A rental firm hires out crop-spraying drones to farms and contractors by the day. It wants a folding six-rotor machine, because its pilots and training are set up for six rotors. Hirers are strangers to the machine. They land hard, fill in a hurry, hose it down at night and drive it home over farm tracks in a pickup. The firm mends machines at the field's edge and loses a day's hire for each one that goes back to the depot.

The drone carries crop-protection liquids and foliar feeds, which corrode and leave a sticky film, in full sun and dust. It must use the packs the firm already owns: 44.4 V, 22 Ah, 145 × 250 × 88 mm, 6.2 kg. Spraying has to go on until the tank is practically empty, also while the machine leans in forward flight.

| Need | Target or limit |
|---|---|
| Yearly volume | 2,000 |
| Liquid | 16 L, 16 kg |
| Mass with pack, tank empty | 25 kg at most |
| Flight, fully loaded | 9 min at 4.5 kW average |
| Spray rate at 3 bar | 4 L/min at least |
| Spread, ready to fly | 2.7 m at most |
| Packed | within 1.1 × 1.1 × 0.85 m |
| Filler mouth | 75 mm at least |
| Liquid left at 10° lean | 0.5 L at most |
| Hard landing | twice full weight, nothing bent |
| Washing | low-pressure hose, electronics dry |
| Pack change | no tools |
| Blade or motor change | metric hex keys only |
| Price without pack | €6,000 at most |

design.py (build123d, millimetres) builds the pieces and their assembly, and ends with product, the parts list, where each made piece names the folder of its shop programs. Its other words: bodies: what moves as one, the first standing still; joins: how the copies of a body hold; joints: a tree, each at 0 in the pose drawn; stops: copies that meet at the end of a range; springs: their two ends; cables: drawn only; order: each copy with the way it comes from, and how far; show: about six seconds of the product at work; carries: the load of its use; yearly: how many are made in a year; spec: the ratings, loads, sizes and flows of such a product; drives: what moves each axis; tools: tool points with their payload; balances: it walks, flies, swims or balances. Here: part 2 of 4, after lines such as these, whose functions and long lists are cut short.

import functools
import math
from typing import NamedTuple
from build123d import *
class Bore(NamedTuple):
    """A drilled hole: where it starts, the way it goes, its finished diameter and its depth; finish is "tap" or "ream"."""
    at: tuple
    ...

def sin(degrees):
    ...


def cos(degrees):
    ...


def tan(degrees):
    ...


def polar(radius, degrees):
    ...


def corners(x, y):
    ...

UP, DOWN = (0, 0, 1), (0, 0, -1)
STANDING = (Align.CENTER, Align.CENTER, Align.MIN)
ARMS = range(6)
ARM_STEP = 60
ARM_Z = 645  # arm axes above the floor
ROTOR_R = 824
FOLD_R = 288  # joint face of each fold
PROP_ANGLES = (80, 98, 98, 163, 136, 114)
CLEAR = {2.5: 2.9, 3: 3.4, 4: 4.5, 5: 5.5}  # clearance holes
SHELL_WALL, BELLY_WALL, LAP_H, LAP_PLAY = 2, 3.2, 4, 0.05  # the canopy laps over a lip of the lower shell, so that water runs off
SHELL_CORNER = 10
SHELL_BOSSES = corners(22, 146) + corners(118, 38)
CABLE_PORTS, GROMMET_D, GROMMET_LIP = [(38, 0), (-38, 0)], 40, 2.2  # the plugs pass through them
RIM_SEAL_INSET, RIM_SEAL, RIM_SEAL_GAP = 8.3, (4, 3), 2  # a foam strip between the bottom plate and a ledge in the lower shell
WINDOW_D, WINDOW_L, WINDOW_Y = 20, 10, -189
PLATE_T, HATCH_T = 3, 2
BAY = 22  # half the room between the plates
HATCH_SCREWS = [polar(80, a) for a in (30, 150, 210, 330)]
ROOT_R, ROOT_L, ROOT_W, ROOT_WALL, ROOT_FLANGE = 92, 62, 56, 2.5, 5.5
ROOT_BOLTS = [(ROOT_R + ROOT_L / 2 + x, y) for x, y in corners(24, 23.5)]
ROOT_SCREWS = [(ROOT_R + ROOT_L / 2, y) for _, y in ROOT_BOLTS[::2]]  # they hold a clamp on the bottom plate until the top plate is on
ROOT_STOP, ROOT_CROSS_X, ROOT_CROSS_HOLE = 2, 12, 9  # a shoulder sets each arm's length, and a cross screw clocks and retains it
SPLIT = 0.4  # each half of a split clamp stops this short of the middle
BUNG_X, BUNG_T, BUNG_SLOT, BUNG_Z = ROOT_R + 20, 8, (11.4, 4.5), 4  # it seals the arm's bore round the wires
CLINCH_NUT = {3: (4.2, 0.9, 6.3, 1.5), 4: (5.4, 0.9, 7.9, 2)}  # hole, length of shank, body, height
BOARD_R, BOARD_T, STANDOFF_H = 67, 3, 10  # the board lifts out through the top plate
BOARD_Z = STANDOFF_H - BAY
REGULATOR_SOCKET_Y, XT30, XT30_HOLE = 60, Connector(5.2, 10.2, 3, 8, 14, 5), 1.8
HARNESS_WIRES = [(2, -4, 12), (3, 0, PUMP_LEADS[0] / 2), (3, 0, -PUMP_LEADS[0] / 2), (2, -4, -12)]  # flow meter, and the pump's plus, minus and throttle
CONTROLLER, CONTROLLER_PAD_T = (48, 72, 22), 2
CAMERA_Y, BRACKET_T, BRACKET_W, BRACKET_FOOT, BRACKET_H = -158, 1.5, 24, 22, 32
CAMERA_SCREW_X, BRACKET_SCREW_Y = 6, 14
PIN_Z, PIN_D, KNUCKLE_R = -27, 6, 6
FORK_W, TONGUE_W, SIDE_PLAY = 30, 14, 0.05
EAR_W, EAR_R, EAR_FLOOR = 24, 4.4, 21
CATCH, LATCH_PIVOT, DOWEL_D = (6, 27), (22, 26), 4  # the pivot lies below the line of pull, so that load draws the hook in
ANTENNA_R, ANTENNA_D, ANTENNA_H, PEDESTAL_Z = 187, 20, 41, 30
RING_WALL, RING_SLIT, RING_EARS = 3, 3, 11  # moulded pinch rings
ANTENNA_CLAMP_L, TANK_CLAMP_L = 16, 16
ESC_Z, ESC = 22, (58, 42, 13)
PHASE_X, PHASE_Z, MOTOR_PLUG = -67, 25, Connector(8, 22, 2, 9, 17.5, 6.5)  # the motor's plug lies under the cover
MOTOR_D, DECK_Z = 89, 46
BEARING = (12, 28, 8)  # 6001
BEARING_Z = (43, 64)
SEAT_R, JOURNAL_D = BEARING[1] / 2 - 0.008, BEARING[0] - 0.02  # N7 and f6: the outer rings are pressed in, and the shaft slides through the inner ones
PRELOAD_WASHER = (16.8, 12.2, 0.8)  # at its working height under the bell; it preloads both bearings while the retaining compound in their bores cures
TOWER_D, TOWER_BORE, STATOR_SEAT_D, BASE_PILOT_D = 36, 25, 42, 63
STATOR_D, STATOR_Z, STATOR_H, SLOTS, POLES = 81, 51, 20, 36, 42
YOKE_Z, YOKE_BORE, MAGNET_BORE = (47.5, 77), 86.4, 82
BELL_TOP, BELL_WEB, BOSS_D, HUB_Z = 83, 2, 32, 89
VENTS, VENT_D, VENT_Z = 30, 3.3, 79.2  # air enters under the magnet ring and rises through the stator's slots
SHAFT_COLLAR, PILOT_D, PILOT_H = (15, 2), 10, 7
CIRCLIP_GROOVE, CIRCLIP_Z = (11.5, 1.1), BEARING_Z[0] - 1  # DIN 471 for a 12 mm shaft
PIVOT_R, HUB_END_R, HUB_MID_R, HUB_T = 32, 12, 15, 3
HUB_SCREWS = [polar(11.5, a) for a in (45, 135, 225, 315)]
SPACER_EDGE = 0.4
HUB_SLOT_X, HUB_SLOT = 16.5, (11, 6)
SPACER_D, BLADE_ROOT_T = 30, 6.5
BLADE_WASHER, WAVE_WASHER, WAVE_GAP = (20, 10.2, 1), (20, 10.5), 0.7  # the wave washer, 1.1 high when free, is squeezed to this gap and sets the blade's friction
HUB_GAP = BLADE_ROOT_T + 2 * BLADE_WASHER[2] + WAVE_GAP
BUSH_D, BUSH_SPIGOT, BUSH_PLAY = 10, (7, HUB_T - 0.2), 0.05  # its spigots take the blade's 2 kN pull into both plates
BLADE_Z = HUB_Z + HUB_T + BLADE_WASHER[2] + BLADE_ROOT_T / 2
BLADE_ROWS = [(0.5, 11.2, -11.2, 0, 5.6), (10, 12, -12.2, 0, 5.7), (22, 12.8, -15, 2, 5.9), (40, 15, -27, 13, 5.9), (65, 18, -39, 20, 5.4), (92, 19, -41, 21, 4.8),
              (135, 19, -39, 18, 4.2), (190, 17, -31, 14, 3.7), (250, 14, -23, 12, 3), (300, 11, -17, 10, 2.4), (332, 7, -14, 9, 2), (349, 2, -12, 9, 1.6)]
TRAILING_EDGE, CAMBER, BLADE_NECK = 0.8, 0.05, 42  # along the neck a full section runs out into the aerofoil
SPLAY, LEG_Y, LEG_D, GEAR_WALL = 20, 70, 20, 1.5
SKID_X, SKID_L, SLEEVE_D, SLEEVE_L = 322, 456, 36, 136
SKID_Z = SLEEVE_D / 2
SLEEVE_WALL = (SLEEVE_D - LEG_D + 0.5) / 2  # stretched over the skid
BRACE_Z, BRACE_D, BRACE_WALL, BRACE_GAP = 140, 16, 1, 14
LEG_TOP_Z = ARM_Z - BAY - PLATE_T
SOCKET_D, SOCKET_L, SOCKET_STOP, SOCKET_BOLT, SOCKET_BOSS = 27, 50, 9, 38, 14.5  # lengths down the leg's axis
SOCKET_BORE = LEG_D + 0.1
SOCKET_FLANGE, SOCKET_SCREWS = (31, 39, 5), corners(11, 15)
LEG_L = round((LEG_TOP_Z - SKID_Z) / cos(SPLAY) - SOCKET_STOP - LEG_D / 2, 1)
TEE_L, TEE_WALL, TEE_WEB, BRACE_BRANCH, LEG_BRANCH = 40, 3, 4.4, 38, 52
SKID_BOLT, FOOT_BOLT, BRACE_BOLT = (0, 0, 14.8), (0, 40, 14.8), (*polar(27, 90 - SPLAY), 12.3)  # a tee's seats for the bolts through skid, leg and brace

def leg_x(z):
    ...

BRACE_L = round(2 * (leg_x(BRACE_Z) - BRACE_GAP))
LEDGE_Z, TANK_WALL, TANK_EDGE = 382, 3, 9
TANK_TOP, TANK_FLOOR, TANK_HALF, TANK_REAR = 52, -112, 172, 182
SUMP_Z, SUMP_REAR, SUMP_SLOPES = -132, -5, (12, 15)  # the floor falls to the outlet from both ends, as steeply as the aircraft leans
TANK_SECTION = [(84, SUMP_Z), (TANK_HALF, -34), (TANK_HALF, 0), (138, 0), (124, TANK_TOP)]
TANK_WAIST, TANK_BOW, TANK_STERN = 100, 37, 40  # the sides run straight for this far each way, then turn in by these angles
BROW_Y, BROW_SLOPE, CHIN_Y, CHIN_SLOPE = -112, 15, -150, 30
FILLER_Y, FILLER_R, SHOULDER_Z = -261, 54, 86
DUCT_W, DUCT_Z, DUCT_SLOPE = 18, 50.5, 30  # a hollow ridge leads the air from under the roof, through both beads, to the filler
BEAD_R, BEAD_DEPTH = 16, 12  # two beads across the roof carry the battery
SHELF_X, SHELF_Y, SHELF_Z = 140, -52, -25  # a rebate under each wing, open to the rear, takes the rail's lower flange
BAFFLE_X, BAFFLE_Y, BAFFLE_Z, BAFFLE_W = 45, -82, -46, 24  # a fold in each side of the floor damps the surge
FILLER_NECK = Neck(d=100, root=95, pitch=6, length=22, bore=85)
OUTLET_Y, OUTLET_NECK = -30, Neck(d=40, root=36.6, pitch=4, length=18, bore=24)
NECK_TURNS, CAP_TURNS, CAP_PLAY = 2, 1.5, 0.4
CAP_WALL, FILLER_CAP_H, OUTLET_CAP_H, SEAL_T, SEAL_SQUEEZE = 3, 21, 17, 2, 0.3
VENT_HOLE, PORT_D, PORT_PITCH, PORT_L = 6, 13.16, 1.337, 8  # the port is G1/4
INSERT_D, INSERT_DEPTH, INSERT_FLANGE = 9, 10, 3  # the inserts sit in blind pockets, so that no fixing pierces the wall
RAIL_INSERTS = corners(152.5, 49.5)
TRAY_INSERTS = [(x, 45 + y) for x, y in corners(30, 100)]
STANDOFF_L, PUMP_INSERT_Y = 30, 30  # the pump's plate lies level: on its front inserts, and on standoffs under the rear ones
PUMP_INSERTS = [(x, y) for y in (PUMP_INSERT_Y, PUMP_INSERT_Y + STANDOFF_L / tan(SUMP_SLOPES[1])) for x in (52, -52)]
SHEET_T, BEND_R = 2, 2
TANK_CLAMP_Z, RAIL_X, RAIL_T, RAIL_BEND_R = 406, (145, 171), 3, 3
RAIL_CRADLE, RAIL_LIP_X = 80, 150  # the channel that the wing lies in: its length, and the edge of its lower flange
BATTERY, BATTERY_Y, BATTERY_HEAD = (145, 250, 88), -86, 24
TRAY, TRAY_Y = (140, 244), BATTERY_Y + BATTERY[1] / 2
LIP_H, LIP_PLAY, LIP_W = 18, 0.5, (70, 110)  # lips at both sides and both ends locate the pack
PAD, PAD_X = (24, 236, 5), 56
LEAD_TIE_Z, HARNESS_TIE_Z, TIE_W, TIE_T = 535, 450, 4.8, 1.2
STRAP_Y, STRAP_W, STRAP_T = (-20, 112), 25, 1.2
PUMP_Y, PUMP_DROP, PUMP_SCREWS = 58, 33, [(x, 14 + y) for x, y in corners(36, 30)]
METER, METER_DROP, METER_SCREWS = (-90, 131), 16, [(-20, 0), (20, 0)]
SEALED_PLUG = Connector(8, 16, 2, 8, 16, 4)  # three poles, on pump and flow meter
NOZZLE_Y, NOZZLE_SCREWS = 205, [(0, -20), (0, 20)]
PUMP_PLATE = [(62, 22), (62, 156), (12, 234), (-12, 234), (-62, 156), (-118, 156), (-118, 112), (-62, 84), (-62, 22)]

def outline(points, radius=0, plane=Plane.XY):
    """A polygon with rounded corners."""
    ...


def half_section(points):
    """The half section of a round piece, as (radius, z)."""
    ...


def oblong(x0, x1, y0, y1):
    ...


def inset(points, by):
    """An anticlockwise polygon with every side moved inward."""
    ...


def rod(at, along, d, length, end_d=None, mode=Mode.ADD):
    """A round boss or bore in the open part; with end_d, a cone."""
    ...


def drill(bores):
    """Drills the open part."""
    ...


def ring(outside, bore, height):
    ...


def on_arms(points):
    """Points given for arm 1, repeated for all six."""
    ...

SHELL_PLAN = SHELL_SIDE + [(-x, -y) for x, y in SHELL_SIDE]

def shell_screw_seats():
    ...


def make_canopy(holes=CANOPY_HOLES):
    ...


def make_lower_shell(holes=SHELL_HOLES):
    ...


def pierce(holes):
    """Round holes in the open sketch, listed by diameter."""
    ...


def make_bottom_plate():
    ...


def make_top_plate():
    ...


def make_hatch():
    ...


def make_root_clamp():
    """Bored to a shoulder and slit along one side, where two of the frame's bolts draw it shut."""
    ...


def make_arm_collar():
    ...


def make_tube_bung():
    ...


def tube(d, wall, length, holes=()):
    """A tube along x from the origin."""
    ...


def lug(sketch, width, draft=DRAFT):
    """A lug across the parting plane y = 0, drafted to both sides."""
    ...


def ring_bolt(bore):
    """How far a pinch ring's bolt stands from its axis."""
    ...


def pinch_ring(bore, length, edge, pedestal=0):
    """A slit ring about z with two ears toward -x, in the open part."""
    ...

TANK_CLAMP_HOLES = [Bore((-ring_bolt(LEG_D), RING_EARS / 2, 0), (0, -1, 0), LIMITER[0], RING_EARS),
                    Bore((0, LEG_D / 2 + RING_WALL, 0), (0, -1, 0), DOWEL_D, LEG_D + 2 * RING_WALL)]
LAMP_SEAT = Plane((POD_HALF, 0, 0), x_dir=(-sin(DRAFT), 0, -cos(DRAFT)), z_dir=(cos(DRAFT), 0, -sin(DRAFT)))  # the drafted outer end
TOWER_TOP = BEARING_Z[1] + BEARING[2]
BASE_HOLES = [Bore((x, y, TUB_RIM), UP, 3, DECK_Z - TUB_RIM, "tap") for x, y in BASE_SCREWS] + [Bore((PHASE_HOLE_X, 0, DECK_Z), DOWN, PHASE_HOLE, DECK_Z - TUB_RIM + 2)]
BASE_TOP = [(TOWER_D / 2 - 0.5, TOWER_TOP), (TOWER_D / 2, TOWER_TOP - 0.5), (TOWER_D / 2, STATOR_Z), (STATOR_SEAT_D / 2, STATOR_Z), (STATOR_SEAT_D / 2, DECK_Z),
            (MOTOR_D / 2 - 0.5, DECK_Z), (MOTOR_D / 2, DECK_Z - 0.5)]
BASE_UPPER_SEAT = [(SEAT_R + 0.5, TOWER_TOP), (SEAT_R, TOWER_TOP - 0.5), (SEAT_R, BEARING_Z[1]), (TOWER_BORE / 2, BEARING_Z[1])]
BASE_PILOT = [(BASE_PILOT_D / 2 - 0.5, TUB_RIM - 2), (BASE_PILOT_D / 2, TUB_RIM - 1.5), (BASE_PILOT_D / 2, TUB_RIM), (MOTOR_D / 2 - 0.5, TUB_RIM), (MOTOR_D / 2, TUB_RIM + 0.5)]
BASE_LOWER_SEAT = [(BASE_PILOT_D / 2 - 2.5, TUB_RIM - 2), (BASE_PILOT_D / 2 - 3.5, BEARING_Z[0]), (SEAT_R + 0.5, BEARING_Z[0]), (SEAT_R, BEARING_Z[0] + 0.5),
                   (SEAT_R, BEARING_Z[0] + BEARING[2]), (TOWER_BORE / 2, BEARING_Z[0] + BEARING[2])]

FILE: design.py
def make_motor_base():
    """The tub's lid, with the tower that carries both bearings and the stator."""
    with BuildPart() as base:
        revolve(half_section(BASE_TOP + BASE_PILOT[::-1] + BASE_LOWER_SEAT + BASE_UPPER_SEAT[::-1]), Axis.Z)
        drill(BASE_HOLES)
    return base.part


BELL_BORE = JOURNAL_D - 0.04  # press fit on the shaft
SPIGOT_R = YOKE_BORE / 2 + 0.04  # pressed into the steel ring with retaining compound: 30 N m by friction alone, and heat tightens it
BELL_FOOT = TOWER_TOP + PRELOAD_WASHER[2]
BELL_HOLES = [Bore((x, y, HUB_Z), DOWN, 3, HUB_Z - BELL_TOP + BELL_WEB, "tap") for x, y in HUB_SCREWS]
BELL_HOLES += [Bore((*polar(MOTOR_D / 2, 360 / VENTS * (k + 0.5)), VENT_Z), (*polar(-1, 360 / VENTS * (k + 0.5)), 0), VENT_D, 5) for k in range(VENTS)]
BELL_OUTSIDE = [(BOSS_D / 2 - 0.5, HUB_Z), (BOSS_D / 2, HUB_Z - 0.5), (BOSS_D / 2, BELL_TOP + 1), (BOSS_D / 2 + 1, BELL_TOP), (MOTOR_D / 2 - 1.2, BELL_TOP), (MOTOR_D / 2, BELL_TOP - 1.2)]
BELL_SPIGOT = [(SPIGOT_R - 0.4, BELL_FOOT), (SPIGOT_R, BELL_FOOT + 0.4), (SPIGOT_R, YOKE_Z[1]), (MOTOR_D / 2, YOKE_Z[1])]
BELL_HOLLOW = [(SPIGOT_R - 1.7, BELL_FOOT), (SPIGOT_R - 2.5, BELL_TOP - BELL_WEB), (9, BELL_TOP - BELL_WEB), (8.2, BELL_FOOT)]
BELL_INSIDE = [(SHAFT_COLLAR[0] / 2 + 0.1, HUB_Z), (SHAFT_COLLAR[0] / 2 + 0.1, HUB_Z - SHAFT_COLLAR[1]), (BELL_BORE / 2 + 0.5, HUB_Z - SHAFT_COLLAR[1]),
               (BELL_BORE / 2, HUB_Z - SHAFT_COLLAR[1] - 0.5), (BELL_BORE / 2, BELL_FOOT)]


def make_bell():
    """The rotor's cap: its spigot carries the magnet ring, its boss the propeller; the holes in its rim throw the cooling air out."""
    with BuildPart() as bell:
        revolve(half_section(BELL_OUTSIDE + BELL_SPIGOT[::-1] + BELL_HOLLOW + BELL_INSIDE[::-1]), Axis.Z)
        fillet(bell.edges().filter_by(GeomType.CIRCLE).filter_by_position(Axis.Z, BELL_TOP - BELL_WEB - 0.1, BELL_TOP - BELL_WEB + 0.1), 2)
        drill(BELL_HOLES)
    return bell.part


SHAFT_END = BEARING_Z[0] - 3.5
SHAFT_LOWER = [(JOURNAL_D / 2 - 0.5, SHAFT_END), (JOURNAL_D / 2, SHAFT_END + 1), (JOURNAL_D / 2, HUB_Z - SHAFT_COLLAR[1]), (SHAFT_COLLAR[0] / 2, HUB_Z - SHAFT_COLLAR[1])]
SHAFT_UPPER = [(PILOT_D / 2 - 0.6, HUB_Z + PILOT_H), (PILOT_D / 2 - 0.05, HUB_Z + PILOT_H - 1), (PILOT_D / 2 - 0.05, HUB_Z - 0.4), (SHAFT_COLLAR[0] / 2, HUB_Z - 0.4)]


def make_motor_shaft():
    with BuildPart() as shaft:
        revolve(half_section([(0, SHAFT_END), *SHAFT_LOWER, *SHAFT_UPPER[::-1], (0, HUB_Z + PILOT_H)]), Axis.Z)
        revolve(half_section(oblong(CIRCLIP_GROOVE[0] / 2, BEARING[0], CIRCLIP_Z, CIRCLIP_Z + CIRCLIP_GROOVE[1])), Axis.Z, mode=Mode.SUBTRACT)
    return shaft.part


# ======== Propellers
HUB_HOLES = {PILOT_D: [(0, 0)], 3.2: HUB_SCREWS, BUSH_SPIGOT[0]: [(PIVOT_R, 0), (-PIVOT_R, 0)]}
SPACER_HOLES = [Bore((x, y, HUB_GAP), DOWN, CLEAR[3], HUB_GAP) for x, y in HUB_SCREWS]


def make_hub_plate():
    flank = math.degrees(math.acos((HUB_MID_R - HUB_END_R) / PIVOT_R))  # the sides touch the middle and the end circles
    (mx, my), (ex, ey) = polar(HUB_MID_R, flank), polar(HUB_END_R, flank)
    with BuildPart() as plate:
        with BuildSketch():
            with BuildLine():
                for s in (1, -1):
                    ThreePointArc((-mx, s * my), (0, s * HUB_MID_R), (mx, s * my))
                    ThreePointArc((s * (PIVOT_R + ex), ey), (s * (PIVOT_R + HUB_END_R), 0), (s * (PIVOT_R + ex), -ey))
                for sx, sy in corners(1, 1):
                    Line((sx * mx, sy * my), (sx * (PIVOT_R + ex), sy * ey))
            make_face()
            pierce(HUB_HOLES)
            with Locations((HUB_SLOT_X, 0), (-HUB_SLOT_X, 0)):
                SlotOverall(*HUB_SLOT, mode=Mode.SUBTRACT)
        extrude(amount=HUB_T)
    return plate.part


def make_hub_spacer():
    with BuildPart() as spacer:
        Cylinder(SPACER_D / 2, HUB_GAP, align=STANDING)
        chamfer(spacer.edges().filter_by(GeomType.CIRCLE), SPACER_EDGE)
        drill([Bore((0, 0, 0), UP, PILOT_D, HUB_GAP), *SPACER_HOLES])
    return spacer.part


BUSH_END, BUSH_R, BUSH_SPIGOT_R = HUB_GAP / 2 + BUSH_SPIGOT[1], (BUSH_D - BUSH_PLAY) / 2, (BUSH_SPIGOT[0] - BUSH_PLAY) / 2
BUSH_PROFILE = [(BUSH_SPIGOT_R - 0.3, BUSH_END), (BUSH_SPIGOT_R, BUSH_END - 0.3), (BUSH_SPIGOT_R, HUB_GAP / 2), (BUSH_R, HUB_GAP / 2)]  # each end


def make_blade_bush():
    """The blade's pivot, tapped through M5: a screw at each end draws a hub plate tight on its shoulder."""
    with BuildPart() as bush:
        revolve(half_section([(0, BUSH_END), *BUSH_PROFILE, *((r, -z) for r, z in BUSH_PROFILE[::-1]), (0, -BUSH_END)]), Axis.Z)
        drill([Bore((0, 0, BUSH_END), DOWN, 5, 2 * BUSH_END, "tap")])
    return bush.part


def camber_line(row, share):
    """(y, z) on a blade section's middle line; share runs from 0 at the leading edge to 1 at the trailing edge."""
    _, lead, trail, pitch, _ = row
    y = lead + (trail - lead) * share
    return y, y * tan(pitch) + 4 * CAMBER * (lead - trail) * min(pitch / 6, 1) * share * (1 - share)


def blade_section(row):
    """A cambered four-digit aerofoil with a blunt trailing edge; toward the root it fills out to the thickness of the eye."""
    def skin(share, side):
        y, z = camber_line(row, share)
        half = 5 * row[4] * (0.2969 * share ** 0.5 - 0.126 * share - 0.3516 * share ** 2 + 0.2843 * share ** 3 - 0.1036 * share ** 4)
        half += full * (row[4] / 2 * (1 - abs(2 * share - 1) ** 3) ** 0.5 - half)
        return row[0], y, z + side * (half + share * TRAILING_EDGE / 2)
    full = max(1 - (row[0] / BLADE_NECK) ** 2, 0)
    points = [skin((k / 6) ** 2, math.copysign(1, k)) for k in range(-6, 7)]
    return Face(Wire([Edge.make_spline(points, parameters=list(range(13))), Edge.make_line(points[-1], points[0])]))


def make_blade_ccw():
    """Along x from its pivot, leading edge toward +y."""
    with BuildPart() as blade:
        loft([blade_section(row) for row in BLADE_ROWS])
        revolve(half_section([(0, -BLADE_ROOT_T / 2), (HUB_END_R - 0.2, -BLADE_ROOT_T / 2), (HUB_END_R, 0), (HUB_END_R - 0.2, BLADE_ROOT_T / 2), (0, BLADE_ROOT_T / 2)]).rotate(Axis.Z, 180), Axis.Z)
        Cylinder(BUSH_D / 2 + 0.1, BLADE_ROOT_T, mode=Mode.SUBTRACT)
        split(bisect_by=Plane.YZ.offset(0.3 - HUB_END_R))  # a land for the gate
    return blade.part


def make_blade_cw():
    with BuildPart() as blade:
        mirror(make_blade_ccw(), Plane.XZ)
    return blade.part


# ======== Landing gear
LEG_WAY = Vector(sin(SPLAY), 0, -cos(SPLAY))  # down a right-hand leg
SOCKET_HOLES = [Bore((x, y, 0), DOWN, 4, SOCKET_FLANGE[2] + 1, "tap") for x, y in SOCKET_SCREWS]
SOCKET_HOLES += [Bore(tuple(LEG_WAY * SOCKET_BOLT + Vector(0, SOCKET_BOSS, 0)), (0, -1, 0), 4.1, 2 * SOCKET_BOSS)]
LEG_HOLES = [Bore((SOCKET_BOLT - SOCKET_STOP, LEG_D / 2, 0), (0, -1, 0), 4.1, LEG_D),
             Bore(((LEG_TOP_Z - TANK_CLAMP_Z) / cos(SPLAY) - SOCKET_STOP, LEG_D / 2, 0), (0, -1, 0), DOWEL_D, LEG_D),
             Bore((LEG_L + LEG_D / 2 - FOOT_BOLT[1], 0, LEG_D / 2), DOWN, 3.2, LEG_D)]
SKID_HOLES = [Bore((SKID_L / 2 + s * LEG_Y, 0, LEG_D / 2), DOWN, 3.2, LEG_D) for s in (1, -1)]
BRACE_HOLES = [Bore((BRACE_L / 2 + s * (leg_x(BRACE_Z) - math.hypot(*BRACE_BOLT[:2])), BRACE_D / 2, 0), (0, -1, 0), 3.2, BRACE_D) for s in (1, -1)]


def socket_body():
    length, width, thick = SOCKET_FLANGE
    with BuildPart() as body:
        rod(LEG_WAY * -10, LEG_WAY, SOCKET_D, SOCKET_L + 10)
        lug(outline([(-length / 2, -thick - 0.6), (length / 2, -thick - 0.6), (length / 2, thick), (-length / 2 - (2 * thick + 0.6) * tan(SPLAY), thick)], 2, Plane.XZ), width)
        for side in (1, -1):
            rod(LEG_WAY * SOCKET_BOLT, (0, side, 0), 11, SOCKET_BOSS, 9.5)
        split(bisect_by=Plane.XY, keep=Keep.BOTTOM)
    return body.part


def make_leg_socket():
    with BuildPart() as socket:
        add(socket_body())
        rod(LEG_WAY * SOCKET_STOP, LEG_WAY, SOCKET_BORE, SOCKET_L, mode=Mode.SUBTRACT)
        rod(LEG_WAY * (SOCKET_L - 0.5), LEG_WAY, SOCKET_BORE, 1, SOCKET_BORE + 2, Mode.SUBTRACT)
        rod(LEG_WAY * SOCKET_STOP, -LEG_WAY, 16, 20, 14, Mode.SUBTRACT)
        drill(SOCKET_HOLES)
    return socket.part


def make_leg():
    return tube(LEG_D, GEAR_WALL, LEG_L, LEG_HOLES)


def make_skid():
    return tube(LEG_D, GEAR_WALL, SKID_L, SKID_HOLES)


def make_brace():
    return tube(BRACE_D, BRACE_WALL, BRACE_L, BRACE_HOLES)


def make_skid_sleeve():
    return tube(SLEEVE_D, SLEEVE_WALL, SLEEVE_L)


def beside_branch(angle, y, off):
    """The point at height y that lies this far to the right of a tee's branch."""
    return (y * cos(angle) + off) / sin(angle), y


def tee_screws(angle, branch_d):
    return [beside_branch(angle, LEG_D / 2 + TEE_WALL + 5, side * (branch_d / 2 + TEE_WALL + 3.5)) for side in (1, -1)]


def tee_half(angle, branch_d, branch_l, *bolts):
    """Half of a split tee: the run lies along x, the branch at an angle to it, and a screw in each corner draws the halves on both tubes."""
    run_r, branch_r = LEG_D / 2 + TEE_WALL, branch_d / 2 + TEE_WALL
    way, across = Vector(polar(1, angle)), Vector(polar(1, angle - 90))
    tip = [tuple(way * branch_l + across * (side * (branch_r + 2)))[:2] for side in (1, -1)]
    (right, y), (left, _) = tee_screws(angle, branch_d)
    x0, x1 = min(left - 5, -TEE_L / 2), max(right + 5, TEE_L / 2)
    plan = outline([(x0, 0.25 - run_r), (x1, 0.25 - run_r), (x1, y + 3), *tip, (x0, y + 3)], 1.5, Plane.XY.offset(SPLIT))
    with BuildPart() as half:
        rod((-TEE_L, 0, 0), (1, 0, 0), 2 * run_r, 2 * TEE_L)
        rod(way * 2, way, 2 * branch_r - 0.2, branch_l)
        extrude(outline(oblong(-TEE_L, TEE_L, 0, 2 * branch_l)), TEE_WEB)
        extrude(plan, run_r + 1, taper=1, mode=Mode.INTERSECT)
        for bolt in bolts:
            rod(bolt, DOWN, 7, 4.5, 8)
        rod((-TEE_L, 0, 0), (1, 0, 0), LEG_D, 2 * TEE_L, mode=Mode.SUBTRACT)
        rod(way * 2, way, branch_d, branch_l, mode=Mode.SUBTRACT)
        drill([Bore(bolt, DOWN, CLEAR[3], 2 * TEE_WALL) for bolt in bolts] + [Bore((x, y, 0), UP, CLEAR[3], TEE_WEB) for x, y in tee_screws(angle, branch_d)])
    return half.part


def make_skid_tee():
    return tee_half(90, LEG_D, LEG_BRANCH, SKID_BOLT, FOOT_BOLT)


def make_brace_tee():
    return tee_half(90 - SPLAY, BRACE_D, BRACE_BRANCH, BRACE_BOLT)


def make_mirrored_brace_tee():
    with BuildPart() as half:
        mirror(make_brace_tee(), Plane.YZ)
    return half.part


def make_tank_clamp(holes=TANK_CLAMP_HOLES):
    with BuildPart() as clamp:
        pinch_ring(LEG_D, TANK_CLAMP_L, 7)
        drill(holes)
    return clamp.part


# ======== Tank and what it carries
RAIL_HALF = LEG_Y - RING_EARS / 2
RAIL_BOLT = (leg_x(TANK_CLAMP_Z) - ring_bolt(LEG_D) * cos(SPLAY), TANK_CLAMP_Z - ring_bolt(LEG_D) * sin(SPLAY) - LEDGE_Z - INSERT_FLANGE)
RAIL_H, RAIL_RELIEF = 23, (4, 11)  # the relief clears the clamp's ring
RAIL_WEB_X, RAIL_LIP_Z = RAIL_X[1] + RAIL_BEND_R, SHELF_Z - INSERT_FLANGE  # inside the channel


def bent_loop(inside, thickness, radius):
    """The section of sheet bent round an oblong, in the open sketch."""
    add(outline(inset(inside, -thickness), radius + thickness))
    add(outline(inside, radius), mode=Mode.SUBTRACT)


def make_tank_rail():
    """A channel round the tank's wing, which rests on its lower flange; the upper one is turned up at both ends to the leg clamps."""
    with BuildPart() as rail:
        with BuildSketch(Plane.YZ.offset(RAIL_X[0])):
            bent_loop(oblong(RAIL_T - RAIL_HALF, RAIL_HALF - RAIL_T, RAIL_T, 2 * RAIL_H), RAIL_T, RAIL_BEND_R)
            Rectangle(4 * RAIL_HALF, 2 * RAIL_H, mode=Mode.INTERSECT)
        extrude(amount=RAIL_X[1] - RAIL_X[0])
        with BuildSketch(Plane.XZ):
            bent_loop(oblong(0, RAIL_WEB_X, RAIL_LIP_Z, 0), RAIL_T, RAIL_BEND_R)
            Rectangle(2 * RAIL_LIP_X, 4 * RAIL_H, mode=Mode.SUBTRACT)
        extrude(amount=RAIL_CRADLE / 2, both=True)
        extrude(outline([(RAIL_X[1], RAIL_H - RAIL_RELIEF[1]), (RAIL_X[1], RAIL_H), (RAIL_X[1] - RAIL_RELIEF[0], RAIL_H)], plane=Plane.XZ), RAIL_HALF, both=True, mode=Mode.SUBTRACT)
        drill([Bore((RAIL_BOLT[0], -RAIL_HALF, RAIL_BOLT[1]), (0, 1, 0), CLEAR[4], 2 * RAIL_HALF)])
        drill([Bore((x, y, 0), UP, CLEAR[5], RAIL_T) for x, y in RAIL_INSERTS if x > 0])
    return rail.part


def rear_floor(y):
    return SUMP_Z + (y - SUMP_REAR) * tan(SUMP_SLOPES[1])


INSERT_SEATS = [Plane((x, y, z), z_dir=UP) for places, z in ((RAIL_INSERTS, 0), (TRAY_INSERTS, TANK_TOP)) for x, y in places]
INSERT_SEATS += [Plane((x, y, rear_floor(y)), z_dir=DOWN) for x, y in PUMP_INSERTS]
NECK_SEATS = [(FILLER_NECK, Plane((0, FILLER_Y, SHOULDER_Z), (1, 0, 0), UP)), (OUTLET_NECK, Plane((0, OUTLET_Y, SUMP_Z), (1, 0, 0), DOWN))]
TANK_HOLES = [Bore(tuple(seat.offset(neck.length).origin), tuple(-seat.z_dir), neck.bore, TANK_WALL + 1) for neck, seat in NECK_SEATS]


def hollows(x0, y0, y1, top, wall):
    """A rounded hollow in each side of the tank, open outward and downward."""
    with BuildPart() as pair:
        extrude(outline(inset(oblong(x0, TANK_HALF + 30, y0, y1), -wall), plane=Plane.XY.offset(top + wall)), SUMP_Z)
        fillet(pair.edges(), TANK_EDGE + wall)
        mirror(about=Plane.YZ)
    return pair.part


@functools.cache
def tank_body(wall=0):
    """The faceted tank with its filler column and both necks, as a solid; with a wall, the room in it."""
    def facet(through, normal):
        split(bisect_by=Plane(through, z_dir=normal).offset(-wall), keep=Keep.BOTTOM)

    section = TANK_SECTION + [(-x, z) for x, z in TANK_SECTION[::-1]]
    with BuildPart() as column:
        rod((0, FILLER_Y, TANK_FLOOR), UP, 2 * (FILLER_R - wall), SHOULDER_Z - wall - TANK_FLOOR)
        fillet(column.edges().sort_by(Axis.Z)[-1], 6 - wall)
        facet((0, CHIN_Y, TANK_FLOOR + 3), (0, -sin(CHIN_SLOPE), -cos(CHIN_SLOPE)))
        fillet(column.edges().filter_by(GeomType.ELLIPSE), TANK_EDGE - wall)
    foot = DUCT_W / 2 + DUCT_Z * tan(DUCT_SLOPE)
    duct = outline(inset([(foot, 0), (DUCT_W / 2, DUCT_Z), (-DUCT_W / 2, DUCT_Z), (-foot, 0)], wall), TANK_EDGE - wall, Plane.XZ.offset(-BROW_Y))
    with BuildPart() as beads:
        with Locations(*[(0, y, TANK_TOP + BEAD_R - BEAD_DEPTH) for y in STRAP_Y]):
            Cylinder(BEAD_R + wall, 2 * TANK_HALF, rotation=(0, 90, 180))
    with BuildPart() as pocket:
        rod((0, 0, -INSERT_DEPTH - wall), UP, INSERT_D + 2 * wall, INSERT_DEPTH + INSERT_FLANGE + wall)
        fillet(pocket.edges().sort_by(Axis.Z)[0], 1 + wall)
    with BuildPart() as body:
        extrude(outline(inset(section, wall), plane=Plane.XZ.offset(wall - TANK_REAR)), TANK_REAR - FILLER_Y + 8 - 2 * wall)
        for side in (1, -1):
            facet((side * TANK_HALF, -TANK_WAIST, 0), (side * cos(TANK_BOW), -sin(TANK_BOW), 0))
            facet((side * TANK_HALF, TANK_WAIST, 0), (side * cos(TANK_STERN), sin(TANK_STERN), 0))
        facet((0, BROW_Y, TANK_TOP), (0, -sin(BROW_SLOPE), cos(BROW_SLOPE)))
        for slope in (CHIN_SLOPE, SUMP_SLOPES[0]):
            facet((0, CHIN_Y, TANK_FLOOR), (0, -sin(slope), -cos(slope)))
        facet((0, SUMP_REAR, SUMP_Z), (0, sin(SUMP_SLOPES[1]), -cos(SUMP_SLOPES[1])))
        fillet([edge for edge in body.edges().filter_by(Axis.Y) if edge.is_interior], TANK_EDGE + wall)
        fillet([edge for edge in body.edges() if edge.geom_type != GeomType.LINE or not (abs(edge.tangent_at(0).Y) > 0.999 and 130 < abs(edge.center().X) < 150)], TANK_EDGE - wall)
        add(column.part)
        fillet(body.edges(Select.NEW), 4 + wall)
        extrude(duct, BROW_Y - FILLER_Y)
        for dents in (beads.part, hollows(SHELF_X, SHELF_Y, TANK_REAR, SHELF_Z, wall), hollows(BAFFLE_X, BAFFLE_Y - BAFFLE_W / 2, BAFFLE_Y + BAFFLE_W / 2, BAFFLE_Z, wall)):
            add(dents, mode=Mode.SUBTRACT)
            fillet(body.edges(Select.NEW), 6 - wall)
        extrude(duct, BROW_Y - STRAP_Y[1] - 2 * BEAD_R)  # aft, through both beads
        fillet(body.edges(Select.NEW), 4 + wall)
        for neck, seat in NECK_SEATS:
            r = neck.root / 2 - wall
            rod(seat.offset(-wall).origin, seat.z_dir, 2 * r, neck.length)
            for height, radius in ((0, 0.4 + wall), (neck.length, 1)):
                fillet(body.edges().filter_by(GeomType.CIRCLE).filter_by(lambda edge: abs(edge.radius - r) < 0.01).sort_by_distance(seat.offset(height - wall).origin)[0], radius)
        with Locations(*INSERT_SEATS):
            add(pocket.part, mode=Mode.SUBTRACT)
        fillet(body.edges(Select.NEW), 1.2)
    return body.part


def thread_ridge(neck, foot_r, crest_r, end_z, turns):
    """A trapezoidal right-hand ridge that rises to end_z on the +y side; its foot is sunk in the wall."""
    foot_r += math.copysign(0.3, foot_r - crest_r)
    z, foot, crest = end_z - turns * neck.pitch, 0.32 * neck.pitch, 0.12 * neck.pitch
    with BuildPart() as ridge:
        with BuildLine() as path:
            Helix(neck.pitch, turns * neck.pitch, foot_r, (0, 0, z))
        sweep(half_section([(foot_r, z - foot), (crest_r, z - crest), (crest_r, z + crest), (foot_r, z + foot)]), path.line, is_frenet=True)
    return ridge.part.rotate(Axis.Z, 90 - 360 * turns)


def tank_form():
    """The room in the mould."""
    with BuildPart() as form:
        add(tank_body())
        for neck, seat in NECK_SEATS:
            add(seat * thread_ridge(neck, neck.root / 2, neck.d / 2, neck.length - neck.pitch / 2, NECK_TURNS))
    return form.part


def make_tank():
    with BuildPart() as tank:
        add(tank_form())
        add(tank_body(TANK_WALL), mode=Mode.SUBTRACT)
        drill(TANK_HOLES)
    return tank.part


def make_filler_seal():
    return ring(FILLER_NECK.d + 2 * CAP_PLAY + 0.2, FILLER_NECK.bore, SEAL_T)


def make_outlet_seal():
    return ring(OUTLET_NECK.d + 2 * CAP_PLAY + 0.2, OUTLET_NECK.bore + 5, SEAL_T)


def tray_floor():
    """The flat of the tray, about the middle of the pack."""
    with BuildSketch() as floor:
        RectangleRounded(*TRAY, 10)
        for side in (1, -1):  # herringbone of cooling slots
            with Locations(*[(side * 24, 18 * k) for k in range(-4, 5)]):
                SlotOverall(40, 6, rotation=side * 30, mode=Mode.SUBTRACT)
        pierce({CLEAR[5]: [(x, y - TRAY_Y) for x, y in TRAY_INSERTS]})
    return floor.sketch


def make_battery_tray():
    with BuildPart() as tray:
        extrude(tray_floor(), SHEET_T)
        for plane, pack, floor, width in zip((Plane.XZ, Plane.YZ), BATTERY, TRAY, LIP_W):
            with BuildSketch(plane):
                bent_loop(oblong(-pack / 2 - LIP_PLAY, pack / 2 + LIP_PLAY, SHEET_T, 2 * LIP_H), SHEET_T, BEND_R)
                Rectangle(2 * pack, 2 * LIP_H, mode=Mode.INTERSECT)
                Rectangle(floor, 2 * LIP_H, mode=Mode.SUBTRACT)
            extrude(amount=width / 2, both=True)
    return tray.part


def make_battery_pad():
    with BuildPart() as pad:
        extrude(outline(corners(PAD[0] / 2, PAD[1] / 2), 6), PAD[2])
    return pad.part


PUMP_BOLTS = [(x0 + x, y0 + y) for (x0, y0), screws in (((0, PUMP_Y), PUMP_SCREWS), (METER, METER_SCREWS), ((0, NOZZLE_Y), NOZZLE_SCREWS)) for x, y in screws]


def make_pump_plate():
    with BuildPart() as plate:
        with BuildSketch():
            add(outline(PUMP_PLATE, 8))
            pierce({CLEAR[5]: PUMP_INSERTS, CLINCH_NUT[4][0]: PUMP_BOLTS})
        extrude(amount=SHEET_T)
    return plate.part


# ======== Bought parts
CAP_HEAD = {3: (5.5, 3, 2.5), 4: (7, 4, 3)}  # ISO 4762: head, its height, key
BUTTON_HEAD = {2.5: (4.7, 1.4, 1.5), 3: (5.7, 1.65, 2), 4: (7.6, 2.2, 2.5), 5: (9.5, 2.75, 3)}  # ISO 7380
LOCK_NUT = {3: (5.5, 2.4, 4), 4: (7, 3.2, 5), 5: (8, 4.7, 6.2)}  # ISO 10511: flats, hexagon, whole height


def key_socket(top, key):
    with BuildSketch(Plane.XY.offset(top)) as socket:
        RegularPolygon(key / 2, 6, major_radius=False)
    extrude(socket.sketch, -0.55 * top, mode=Mode.SUBTRACT)


def shank(d, length):
    return [(0, -length), (0.38 * d, -length), (d / 2, 0.12 * d - length), (d / 2, 0)]


def cap_screw(d, length):
    head, height, key = CAP_HEAD[d]
    with BuildPart() as screw:
        revolve(half_section([*shank(d, length), (head / 2, 0), (head / 2, 0.9 * height), (0.45 * head, height), (0, height)]), Axis.Z)
        key_socket(height, key)
    return screw.part


def button_screw(d, length):
    head, height, key = BUTTON_HEAD[d]
    with BuildPart() as screw:
        revolve(half_section([*shank(d, length), (head / 2, 0), (head / 2, 0.2 * height), (0.4 * head, 0.65 * height), (0.23 * head, height), (0, height)]), Axis.Z)
        key_socket(height, key)
    return screw.part


def tapping_screw(d, length):
    with BuildPart() as screw:
        revolve(half_section([(0, -length), (0.3, -length), (d / 2, 0.8 * d - length), (d / 2, 0), (2.75, 0), (2.75, 1.4), (1.8, 2.4), (0, 2.4)]), Axis.Z)
        with Locations((0, 0, 2.4)):
            for turn in (0, 90):
                Box(3, 0.7, 2.4, rotation=(0, 0, turn), mode=Mode.SUBTRACT)
    return screw.part


def make_hinge_pin():
    """Shoulder screw ISO 7379, 6 f9 with an M5 end."""
    with BuildPart() as pin:
        revolve(half_section([*shank(5, FORK_W + 9.5)[:3], (2.5, -FORK_W), (PIN_D / 2 - 0.02, -FORK_W), (PIN_D / 2 - 0.02, 0), (5, 0), (5, 4), (4.5, 4.5), (0, 4.5)]), Axis.Z)
        key_socket(4.5, 3)
    return pin.part


def hexagon(d, flats, height, collar=0):
    with BuildPart() as nut:
        with BuildSketch():
            RegularPolygon(flats / 2, 6, major_radius=False)
        extrude(amount=height)
        if collar:
            rod((0, 0, height), UP, 0.94 * flats, collar - height, 0.82 * flats)
        rod((0, 0, 0), UP, d, height + collar, mode=Mode.SUBTRACT)
    return nut.part


def lock_nut(d):
    return hexagon(d, *LOCK_NUT[d])


def turned(points):
    with BuildPart() as part:
        revolve(half_section(points), Axis.Z)
    return part.part


def press_nut(d, neck, depth, body, height):
    return turned([(d / 2, -depth), (neck / 2, -depth), (neck / 2, 0), (body / 2, 0), (body / 2, height), (d / 2, height)])


def make_spring_pin():
    """ISO 13337, as fitted in its drilled hole."""
    r, wall, lead = DOWEL_D / 2, 0.5, 0.75
    with BuildPart() as pin:
        revolve(half_section([(r - wall, 0), (r - wall / 2, 0), (r, lead), (r, EAR_W - lead), (r - wall / 2, EAR_W), (r - wall, EAR_W)]), Axis.Z)
        extrude(outline(oblong(0, DOWEL_D, -wall / 2, wall / 2)), EAR_W, mode=Mode.SUBTRACT)
    return pin.part

def make_tank_insert():
    """A closed insert with a collar, without its knurl"""
    r, foot = INSERT_D / 2, -INSERT_DEPTH
    return turned([(0, foot), (r - 1, foot), (r, foot + 1), (r, 1.6), (5.5, 1.6), (5.5, INSERT_FLANGE), (2.5, INSERT_FLANGE), (2.5, foot + 1.5), (0, foot + 1.5)])


STANDOFF_STUD, STANDOFF_TAPPED = 8, 10


def make_pump_standoff():
    with BuildPart() as standoff:
        with BuildSketch():
            RegularPolygon(4, 6, major_radius=False)
        extrude(amount=STANDOFF_L)
        rod((0, 0, 0), DOWN, 5, STANDOFF_STUD)
        drill([Bore((0, 0, STANDOFF_L), DOWN, 5, STANDOFF_TAPPED)])
    return standoff.part


def screw_cap(neck, height, grips, grip_out):
    """A cap in the open part; z = 0 is the inside of its top, and the lobed skirt hangs down. Its thread lies under the neck's."""
    r, bore = neck.d / 2 + CAP_WALL - 0.4, neck.d / 2 + CAP_PLAY
    with BuildSketch(Plane.XY.offset(-height)) as rim:
        with BuildLine():
            for k in range(grips):
                ThreePointArc(polar(r, 360 / grips * (k - 0.5)), polar(r + grip_out, 360 / grips * k), polar(r, 360 / grips * (k + 0.5)))
        make_face()
    extrude(rim.sketch, height + CAP_WALL, taper=1)
    revolve(half_section([(r - 2, CAP_WALL), (r + 5, CAP_WALL), (r + 5, CAP_WALL - 7)]), Axis.Z, mode=Mode.SUBTRACT)
    rod((0, 0, 0), DOWN, 2 * bore, height, mode=Mode.SUBTRACT)
    add(thread_ridge(neck, bore, neck.root / 2 + CAP_PLAY, SEAL_SQUEEZE - SEAL_T - 0.92 * neck.pitch, CAP_TURNS))


def make_filler_cap():
    with BuildPart() as cap:
        screw_cap(FILLER_NECK, FILLER_CAP_H, 12, 3)
        rod((0, 0, 0), UP, VENT_HOLE, CAP_WALL, mode=Mode.SUBTRACT)
    return cap.part


def make_outlet_cap():
    with BuildPart() as cap:
        screw_cap(OUTLET_NECK, OUTLET_CAP_H, 10, 1.2)
        rod((0, 0, 0), UP, 20, PORT_L, 19.5)
        drill([Bore((0, 0, 0), UP, PORT_D, PORT_L)])
    return cap.part


def grommet(wires):
    """A blind grommet, pierced to grip each wire; without the slits by which they are laid in"""
    r, lip = GROMMET_D / 2, GROMMET_LIP
    with BuildPart() as rubber:
        add(turned([(0, -lip), (r + 3, -lip), (r + 3, 0), (r, 0), (r, PLATE_T), (r + 3, PLATE_T), (r + 3, PLATE_T + lip), (0, PLATE_T + lip)]))
        fillet(rubber.edges().filter_by(GeomType.CIRCLE).group_by(SortBy.RADIUS)[-1], 0.4 * lip)
        drill([Bore((x, y, -lip), UP, d, PLATE_T + 2 * lip) for d, x, y in wires])
    return rubber.part


def make_rim_seal():
    with BuildPart() as seal:
        with BuildSketch():
            add(outline(inset(SHELL_PLAN, RIM_SEAL_INSET), SHELL_CORNER))
            add(outline(inset(SHELL_PLAN, RIM_SEAL_INSET + RIM_SEAL[0]), SHELL_CORNER), mode=Mode.SUBTRACT)
        extrude(amount=-RIM_SEAL[1])
    return seal.part


def make_skid_plug():
    r = LEG_D / 2 - GEAR_WALL
    return turned([(0, -14), (r - 1, -14), (r + 0.1, -12), (r + 0.1, 0), (16, 0), (16, 2), (13, 4), (0, 4)])


def make_vent():
    r = VENT_HOLE / 2 + 0.1
    return turned([(1.5, -CAP_WALL - 2.5), (r - 0.5, -CAP_WALL - 2.5), (r + 0.6, -CAP_WALL), (r, -CAP_WALL), (r, 0), (9, 0), (8, 1.6), (1.5, 2.2)])


def make_circlip():
    groove = CIRCLIP_GROOVE[0] / 2
    with BuildPart() as clip:
        with BuildSketch():
            with Locations((0, 0.36)):
                Circle(groove + 1.44)
            with Locations((0, -6.2)):
                RectangleRounded(10, 4, 1)
            Circle(groove, mode=Mode.SUBTRACT)
            Rectangle(3.3, 10, align=(Align.CENTER, Align.MAX), mode=Mode.SUBTRACT)
            pierce({1.7: [(-3.3, -6.6), (3.3, -6.6)]})
        extrude(amount=1)
    return clip.part


def make_stator():
    """The stack and its aluminium hub, as one"""
    with BuildPart() as stack:
        with BuildSketch(Plane.XY.offset(STATOR_Z)):
            Circle(STATOR_D / 2)
            Circle(TOWER_D / 2 + 0.03, mode=Mode.SUBTRACT)
            with PolarLocations(STATOR_D / 2, SLOTS):
                Rectangle(20, 2.2, mode=Mode.SUBTRACT)
        extrude(amount=STATOR_H)
    return stack.part


def make_windings():
    """The end turns on both faces of the stack."""
    with BuildPart() as windings:
        for z, way in ((STATOR_Z, -1), (STATOR_Z + STATOR_H, 1)):
            revolve(half_section([(22, z), (39.5, z), (38.5, z + 3 * way), (23, z + 3 * way)]), Axis.Z)
    return windings.part


def make_magnet_ring():
    with BuildPart() as rotor:
        revolve(half_section(oblong(YOKE_BORE / 2, MOTOR_D / 2, *YOKE_Z)), Axis.Z)
        with BuildSketch(Plane.XY.offset(STATOR_Z)):
            with PolarLocations(MAGNET_BORE / 2, POLES):
                Rectangle(2.6, 5, align=(Align.MIN, Align.CENTER))
        extrude(amount=STATOR_H)
    return rotor.part


def case(size, corner=3, edge=1):
    """A housing that stands on z = 0."""
    with BuildPart() as housing:
        extrude(outline(corners(size[0] / 2, size[1] / 2), corner), size[2])
        chamfer(housing.edges().group_by(Axis.Z)[-1], edge)
    return housing.part


def keyed_section(kind):
    """A connector's outline; its chamfered end, toward +y, is the minus pole."""
    x, y, key = kind.thick / 2, kind.wide / 2, 0.3 * kind.thick
    return [(x, -y), (x, y - key), (x - key, y), (key - x, y), (-x, y - key), (-x, -y)]


def keyed_socket(kind):
    with BuildPart() as socket:
        extrude(outline(keyed_section(kind)), kind.base)
        extrude(outline(inset(keyed_section(kind), 0.9)), kind.nose)
    return socket.part


BOOT_DROP, BOOT_L = 5, 9  # an angled plug's wires leave this far below its back, and this far from its middle


def keyed_plug(kind, boots=()):
    with BuildPart() as plug:
        extrude(outline(keyed_section(kind), plane=Plane.XY.offset(kind.base)), kind.top - kind.base)
        extrude(outline(inset(keyed_section(kind), 0.92)), kind.nose, mode=Mode.SUBTRACT)
        for place in boots:
            rod((0, place * kind.pitch, kind.top - BOOT_DROP), (1, 0, 0), 0.7 * kind.thick, BOOT_L)
    return plug.part


def make_speed_controller():
    """Its capacitors and the motor's socket stand on a tongue in the pod's nose."""
    floor = PHASE_Z - ESC_Z
    with BuildPart() as controller:
        add(case(ESC, 7))
        extrude(outline(oblong(PHASE_X - 6, 0, -12, 12), 2, Plane.XY.offset(floor - 0.5)), 1.6)
        for y in (-5.6, 5.6):
            rod((1 - ESC[0] / 2, y, floor + 4.8), (-1, 0, 0), 10, 28)
        add(Pos(PHASE_X, 0, floor) * keyed_socket(MOTOR_PLUG))
    return controller.part


def make_flight_controller():
    with BuildPart() as controller:
        add(case(CONTROLLER, 4, 1.5))
        with Locations(*[(x, y * CONTROLLER[1] / 2, 6) for x in (-14, -7, 0, 7, 14) for y in (1, -1)]):  # keyed sockets
            Box(5, 8, 7, mode=Mode.SUBTRACT)
    return controller.part


def make_camera():
    """z = 0 is its back; the lens reaches the window's floor."""
    with BuildPart() as camera:
        add(case((19, 19, 15), 2))
        rod((0, 0, 0), UP, 15.6, CAMERA_Y - WINDOW_Y - 2)
        drill([Bore((x, 0, 0), UP, 3, 7) for x in (-CAMERA_SCREW_X, CAMERA_SCREW_X)])
    return camera.part


def make_antenna():
    r = ANTENNA_D / 2
    return turned([(0, -6.3), (2, -6.3), (2, 0), (r - 2, 0), (r + 1, 1.5), (r + 1, 8), (r, 9), (r, ANTENNA_H - 1.5), (r - 1.5, ANTENNA_H), (0, ANTENNA_H)])


PLUG_Z, PLUG_L = 26, 20


def make_battery():
    """y = 0 is the pack's front and z = 0 its underside."""
    width, length, height = BATTERY
    with BuildPart() as pack:
        extrude(outline(oblong(-width / 2, width / 2, 0, height), 6, Plane.XZ.offset(-length)), length - BATTERY_HEAD)
    return pack.part


def make_battery_head():
    width, _, height = BATTERY
    with BuildPart() as head:
        extrude(outline(oblong(-width / 2, width / 2, 0, height), 6, Plane.XZ.offset(-BATTERY_HEAD)), BATTERY_HEAD)
        fillet(head.edges().group_by(Axis.Y)[0], 3)
        with BuildSketch(Plane.XZ):  # face panel
            with Locations((0, height / 2)):
                RectangleRounded(width - 16, height - 16, 4)
        extrude(amount=-1.5, mode=Mode.SUBTRACT)
        with BuildSketch(Plane.XZ.offset(-1.5)):  # two port flaps, the button and four charge lamps
            with Locations((-49, 34), (49, 34)):
                RectangleRounded(24, 18, 2)
            with Locations((0, 68)):
                Circle(6)
            with Locations(*[(9 * k - 13.5, 53) for k in range(4)]):
                RectangleRounded(4, 7, 1)
        extrude(amount=2)
        with BuildSketch(Plane.XY.offset(height)):  # the handle, folded back
            add(outline(oblong(-66, 66, 6, 50), 10))
            add(outline(oblong(-52, 52, 16, 36), 5), mode=Mode.SUBTRACT)
        extrude(amount=5)
        with Locations((width / 2, BATTERY_HEAD / 2, PLUG_Z)):
            Box(20, 13, 30, mode=Mode.SUBTRACT)
    return head.part


def make_battery_plug():
    with BuildPart() as plug:
        extrude(outline(corners(9, 18), 6, Plane.YZ), PLUG_L)
        Box(20, 13.04, 30.04)
    return plug.part


def make_strap():
    """Round the pack and under the tray."""
    loop = oblong(-BATTERY[0] / 2, BATTERY[0] / 2, -PAD[2] - SHEET_T, BATTERY[2])
    with BuildPart() as strap:
        with BuildSketch(Plane.XZ):
            for grow, mode in ((STRAP_T, Mode.ADD), (0, Mode.SUBTRACT)):
                with BuildSketch(mode=mode) as band:
                    add(outline(inset(loop, -grow)))
                    fillet(band.vertices().group_by(Axis.Y)[-1], 6 + grow)
                    fillet(band.vertices().group_by(Axis.Y)[0], 2 + grow)
        extrude(amount=STRAP_W / 2, both=True)
    return strap.part


LEADS_ON_LEG = [(10, 108), (10, 149), (2, 178)]  # each wire's diameter, and where it lies round its leg
HARNESS_ON_LEG = [(2, 58), (3, 72), (3, 88), (2, 102)]


def on_leg(wire):
    return polar((LEG_D + wire[0]) / 2, wire[1])


def cable_tie(wires):
    """Drawn tight round a leg and the wires on it, with its tail cut off."""
    rounds = [((0, 0), LEG_D / 2), *((on_leg(wire), wire[0] / 2) for wire in wires)]
    with BuildSketch() as bundle:
        with BuildLine():
            leans = [math.degrees(math.atan2(b[1] - a[1], b[0] - a[0]) - math.acos((ra - rb) / math.dist(a, b))) for (a, ra), (b, rb) in zip(rounds, rounds[1:] + rounds[:1])]
            arcs = [CenterArc(at, r, leans[n - 1], (leans[n] - leans[n - 1]) % 360) for n, (at, r) in enumerate(rounds)]
            for n, arc in enumerate(arcs):
                Line(arcs[n - 1] @ 1, arc @ 0)
        make_face()
    with BuildPart() as tie:
        with BuildSketch():
            offset(bundle.sketch, TIE_T)
            with Locations((-LEG_D / 2 - 2.5, -3)):
                RectangleRounded(6, 7, 1)
            add(bundle.sketch, mode=Mode.SUBTRACT)
        extrude(amount=TIE_W / 2, both=True)
    return tie.part


def hose_port(at, along, hose, length):
    """A push-in socket on the open part."""
    rod(at, along, hose + 8, length - 3)
    rod(at, along, hose + 4, length)


PUMP_PORT, PUMP_NECK, PUMP_SOCKET = 48, 52, Plane((0, -20, -14), UP, (0, -1, 0))


def make_pump():
    """It hangs from z = 0; y = 0 is the line of its two ports."""
    axis = (0, 0, -PUMP_DROP)
    with BuildPart() as pump:
        extrude(outline(oblong(-43, 43, -23, 51), 5), -4)
        extrude(outline(oblong(-29, 29, -PUMP_DROP - 29, -3), 9, Plane.XZ.offset(-24)), 44)
        rod(axis, (0, 1, 0), 52, PUMP_NECK)
        rod(axis, (0, 1, 0), 41, PUMP_NECK + 24)
        for x, z in corners(21, 21):
            rod((x, -20, z - PUMP_DROP), (0, -1, 0), 7, 3)
        for side in (1, -1):
            hose_port(axis, (side, 0, 0), 12, PUMP_PORT)
            rod((side * PUMP_PORT, 0, -PUMP_DROP), (-side, 0, 0), 12.2, 18, mode=Mode.SUBTRACT)
        add(PUMP_SOCKET * keyed_socket(SEALED_PLUG))
        drill([Bore((x, y, 0), DOWN, CLEAR[4], 4) for x, y in PUMP_SCREWS])
    return pump.part


def make_pump_rotor():
    return turned([(20.6, 0.1), (25, 0.1), (25, 26), (22, 29), (0, 29), (0, 24.1), (20.6, 24.1)])


METER_HALF, METER_SOCKET = 34, Plane((0, 0, 2 - 2 * METER_DROP), (1, 0, 0), DOWN)


def make_flow_meter():
    axis = (0, 0, -METER_DROP)
    with BuildPart() as meter:
        extrude(outline(corners(26, 7), 4), -4)
        rod((0, 0, 0), DOWN, 30, 2 * METER_DROP - 2)
        for side in (1, -1):
            hose_port(axis, (0, side, 0), 12, METER_HALF)
        rod((0, -METER_HALF, -METER_DROP), (0, 1, 0), 12, 2 * METER_HALF, mode=Mode.SUBTRACT)
        add(METER_SOCKET * keyed_socket(SEALED_PLUG))
        drill([Bore((x, y, 0), DOWN, CLEAR[4], 4) for x, y in METER_SCREWS])
    return meter.part


NOZZLE_PORT, TIP_X, TIP_L, TIP_TILT, TIP_SPLAY = 48, 12, 46, 15, 35


def make_nozzle():
    """It hangs from z = 0: inlet toward -x, anti-drip valve toward +x, and two off-centre tips that each throw to their own side, behind the skids."""
    axis = (0, 0, -METER_DROP)
    with BuildPart() as nozzle:
        extrude(outline(corners(7, 26), 4), -4)
        rod((0, 0, 0), DOWN, 13, METER_DROP)
        hose_port(axis, (-1, 0, 0), 12, NOZZLE_PORT)
        rod(axis, (1, 0, 0), 20, 30)
        rod((30, 0, -METER_DROP), (1, 0, 0), 27, 16)
        for x in (TIP_X, -TIP_X):
            jet = Vector(math.copysign(tan(TIP_SPLAY), x), sin(TIP_TILT), -cos(TIP_TILT)).normalized()
            rod((x, 0, -METER_DROP), jet, 15, TIP_L - 8)
            rod(Vector(x, 0, -METER_DROP) + jet * (TIP_L - 20), jet, 22, 15)
            rod((x, 0, -METER_DROP), jet, 11, TIP_L)
            rod((x, 0, -METER_DROP), jet, 6, TIP_L, 1.6, Mode.SUBTRACT)
        rod((-NOZZLE_PORT, 0, -METER_DROP), (1, 0, 0), 8, NOZZLE_PORT + 30, mode=Mode.SUBTRACT)
        rod((-NOZZLE_PORT, 0, -METER_DROP), (1, 0, 0), 12.2, 18, mode=Mode.SUBTRACT)
        drill([Bore((x, y, 0), DOWN, CLEAR[4], 4) for x, y in NOZZLE_SCREWS])
    return nozzle.part


ELBOW_H, ELBOW_REACH = 17.5, 30


def make_elbow():
    with BuildPart() as elbow:
        with BuildSketch():
            RegularPolygon(8, 6, major_radius=False)
        extrude(amount=5.5)
        rod((0, 0, 0), DOWN, PORT_D, 7)
        rod((0, 0, 5.5), UP, 21, ELBOW_H + 5.5)
        hose_port((0, 0, ELBOW_H), (1, 0, 0), 12, ELBOW_REACH)
        rod((0, 0, -7), UP, 8.4, ELBOW_H + 12, mode=Mode.SUBTRACT)
        rod((0, 0, ELBOW_H), (1, 0, 0), 8.2, ELBOW_REACH, mode=Mode.SUBTRACT)
        rod((12, 0, ELBOW_H), (1, 0, 0), 12.2, ELBOW_REACH, mode=Mode.SUBTRACT)
    return elbow.part


def make_strainer():
    """A slotted basket pushed into the outlet neck, which is the sump's well; the cap holds its flange."""
    r, seat, top = OUTLET_NECK.bore / 2 + 0.02, TANK_WALL + 1, OUTLET_NECK.length + TANK_WALL + 2
    with BuildPart() as strainer:
        revolve(half_section([(r - 1.5, -1.6), (r + 2, -1.6), (r + 2, 0), (r, 0), (r, seat), (r - 3, top), (0, top), (0, top - 1.5), (r - 4.3, top - 1.5), (r - 1.5, seat)]), Axis.Z)
        with Locations((0, 0, seat + 0.5)):
            with PolarLocations(r, 4):
                Box(10, 10, top - seat - 3, align=STANDING, mode=Mode.SUBTRACT)  # windows, without the 50 mesh that covers them
    return strainer.part


# ======== Where things lie
def facing(at, out):
    """The place of a screw or nut that bears at a point, its head toward out."""
    return Plane(at, z_dir=out).location


def each(part, *levels):
    """Copies of a part: every place of one level at every place of the level before."""
    places = [Location()]
    for level in levels:
        places = [outer * inner for outer in places for inner in level]
    return [place * part for place in places]


def spots(points, z, out=UP):
    return [facing((x, y, z), out) for x, y in points]


FORE, AFT = (0, -1, 0), (0, 1, 0)
CENTRE = Pos(0, 0, ARM_Z)
ARM = [CENTRE * Rot(0, 0, ARM_STEP * k) for k in ARMS]
FOLD = [arm * Pos(FOLD_R, 0, 0) for arm in ARM]
POD = [arm * Pos(ROTOR_R, 0, 0) for arm in ARM]
LAMP = [pod * LAMP_SEAT.location for pod in POD]
ROTOR = [POD[k] * Rot(0, 0, PROP_ANGLES[k] - ARM_STEP * k) for k in ARMS]
BOTH_WAYS = [Rot(0, 0, 0), Rot(0, 0, 180)]
PIVOTS = [way * Pos(PIVOT_R, 0, BLADE_Z) for way in BOTH_WAYS]
BUSH_MIDDLE = Pos(0, 0, WAVE_GAP / 2)
LAMP_SOCKET, PHASE_SOCKET = Rot(180, 0, 0), Pos(PHASE_X, 0, PHASE_Z)
POSTS = [arm * Pos(ANTENNA_R, 0, 0) * Rot(0, -90, 0) for arm in ARM[::3]]


def on_legs(z, turn=Location()):
    """Right front, right rear, left rear, left front."""
    return [side * Pos(leg_x(z), y, z) * turn for side in BOTH_WAYS for y in (-LEG_Y, LEG_Y)]


HIPS = on_legs(LEG_TOP_Z)
LEGS = on_legs(LEG_TOP_Z, Rot(0, 90 - SPLAY, 0))
TANK_CLAMPS = on_legs(TANK_CLAMP_Z, Rot(0, -SPLAY, 0))
LEAD_TIE, HARNESS_TIE = (Pos(side * leg_x(z), -LEG_Y, z) * Rot(0, -side * SPLAY, 0) for side, z in ((1, LEAD_TIE_Z), (-1, HARNESS_TIE_Z)))
BRACE_TEES = on_legs(BRACE_Z, Plane((0, 0, 0), -LEG_WAY, FORE).location)
SKID_TEES = on_legs(SKID_Z, Plane((0, 0, 0), AFT, (cos(SPLAY), 0, sin(SPLAY))).location)
TANK = Pos(0, 0, LEDGE_Z)
FILLER, OUTLET = (TANK * seat.offset(neck.length + SEAL_T - SEAL_SQUEEZE).location for neck, seat in NECK_SEATS)
RAILS = [side * TANK * Pos(0, 0, INSERT_FLANGE) for side in BOTH_WAYS]
RAIL_SEATS = [facing((RAIL_BOLT[0], s * (RAIL_HALF + RING_EARS), RAIL_BOLT[1]), (0, s, 0)) for s in (-1, 1)]
DECK = TANK * Pos(0, 0, TANK_TOP + INSERT_FLANGE)
PACK = DECK * Pos(0, BATTERY_Y, SHEET_T + PAD[2])
PACK_PLUG = PACK * Pos(BATTERY[0] / 2, BATTERY_HEAD / 2, PLUG_Z)
KEEL = TANK * Pos(0, 0, rear_floor(PUMP_INSERT_Y) - INSERT_FLANGE - SHEET_T)
PUMP = KEEL * Pos(0, PUMP_Y, 0)
FLOW_METER = KEEL * Pos(*METER, 0)
NOZZLE = KEEL * Pos(0, NOZZLE_Y, 0)
BOARD_TOP, HATCH_Z = BOARD_Z + BOARD_T, BAY + PLATE_T
REGULATOR_SOCKET = CENTRE * Pos(0, REGULATOR_SOCKET_Y, BOARD_TOP) * Rot(0, 0, 90)
BATTERY_PORT, HARNESS_PORT = (CENTRE * Pos(x, y, -HATCH_Z) for x, y in CABLE_PORTS)
LOOKING_AHEAD = Rot(90, 0, 0)

if __name__ == "__main__":
    assembly = Compound(children=[
        CENTRE * Pos(0, 0, -HATCH_Z) * make_bottom_plate(),  # Bottom plate-1
        CENTRE * Pos(0, 0, BAY) * make_top_plate(),  # Top plate-1
        CENTRE * Pos(0, 0, HATCH_Z) * make_hatch(),  # Hatch-1
        CENTRE * make_canopy(),  # Canopy-1
        CENTRE * make_lower_shell(),  # Lower shell-1
        *each(turned(oblong(1.5, 2, -3, 0)), [CENTRE], [seat.offset(-SHELL_WALL).location for seat in shell_screw_seats()]),  # Shell insert
        *each(button_screw(3, 6), [CENTRE], [seat.location for seat in shell_screw_seats()]),  # Canopy screw
        *each(tapping_screw(2.9, 13), [CENTRE], spots(SHELL_BOSSES, -BAY)),  # Shell screw
        *each(press_nut(3, *CLINCH_NUT[3]), [CENTRE], spots(HATCH_SCREWS, BAY, DOWN)),  # Hatch nut
        *each(cap_screw(3, 8), [CENTRE], spots(HATCH_SCREWS, HATCH_Z + HATCH_T)),  # Hatch screw
        *each(make_root_clamp(), ARM, [Pos(ROOT_R, 0, 0)]),  # Root clamp
        *each(button_screw(3, 8), ARM, spots(ROOT_SCREWS, -HATCH_Z, DOWN)),  # Root screw
        *each(button_screw(4, 8), ARM, [Pos(ROOT_R + ROOT_CROSS_X, 0, BAY)]),  # Root cross screw
        *each(cap_screw(4, 55), [CENTRE], spots(on_arms(ROOT_BOLTS), HATCH_Z)),  # Root bolt
        *each(press_nut(4, *CLINCH_NUT[4]), [CENTRE], spots(on_arms(ROOT_BOLTS), -HATCH_Z, DOWN)),  # Root nut
        *each(make_arm_collar(), ARM, [Pos(ROOT_R + ROOT_L, 0, 0)]),  # Arm collar
        *each(make_tube_bung(), ARM, [Plane.YZ.offset(BUNG_X).location]),  # Tube bung
        HARNESS_PORT * grommet(HARNESS_WIRES),  # Grommet-1
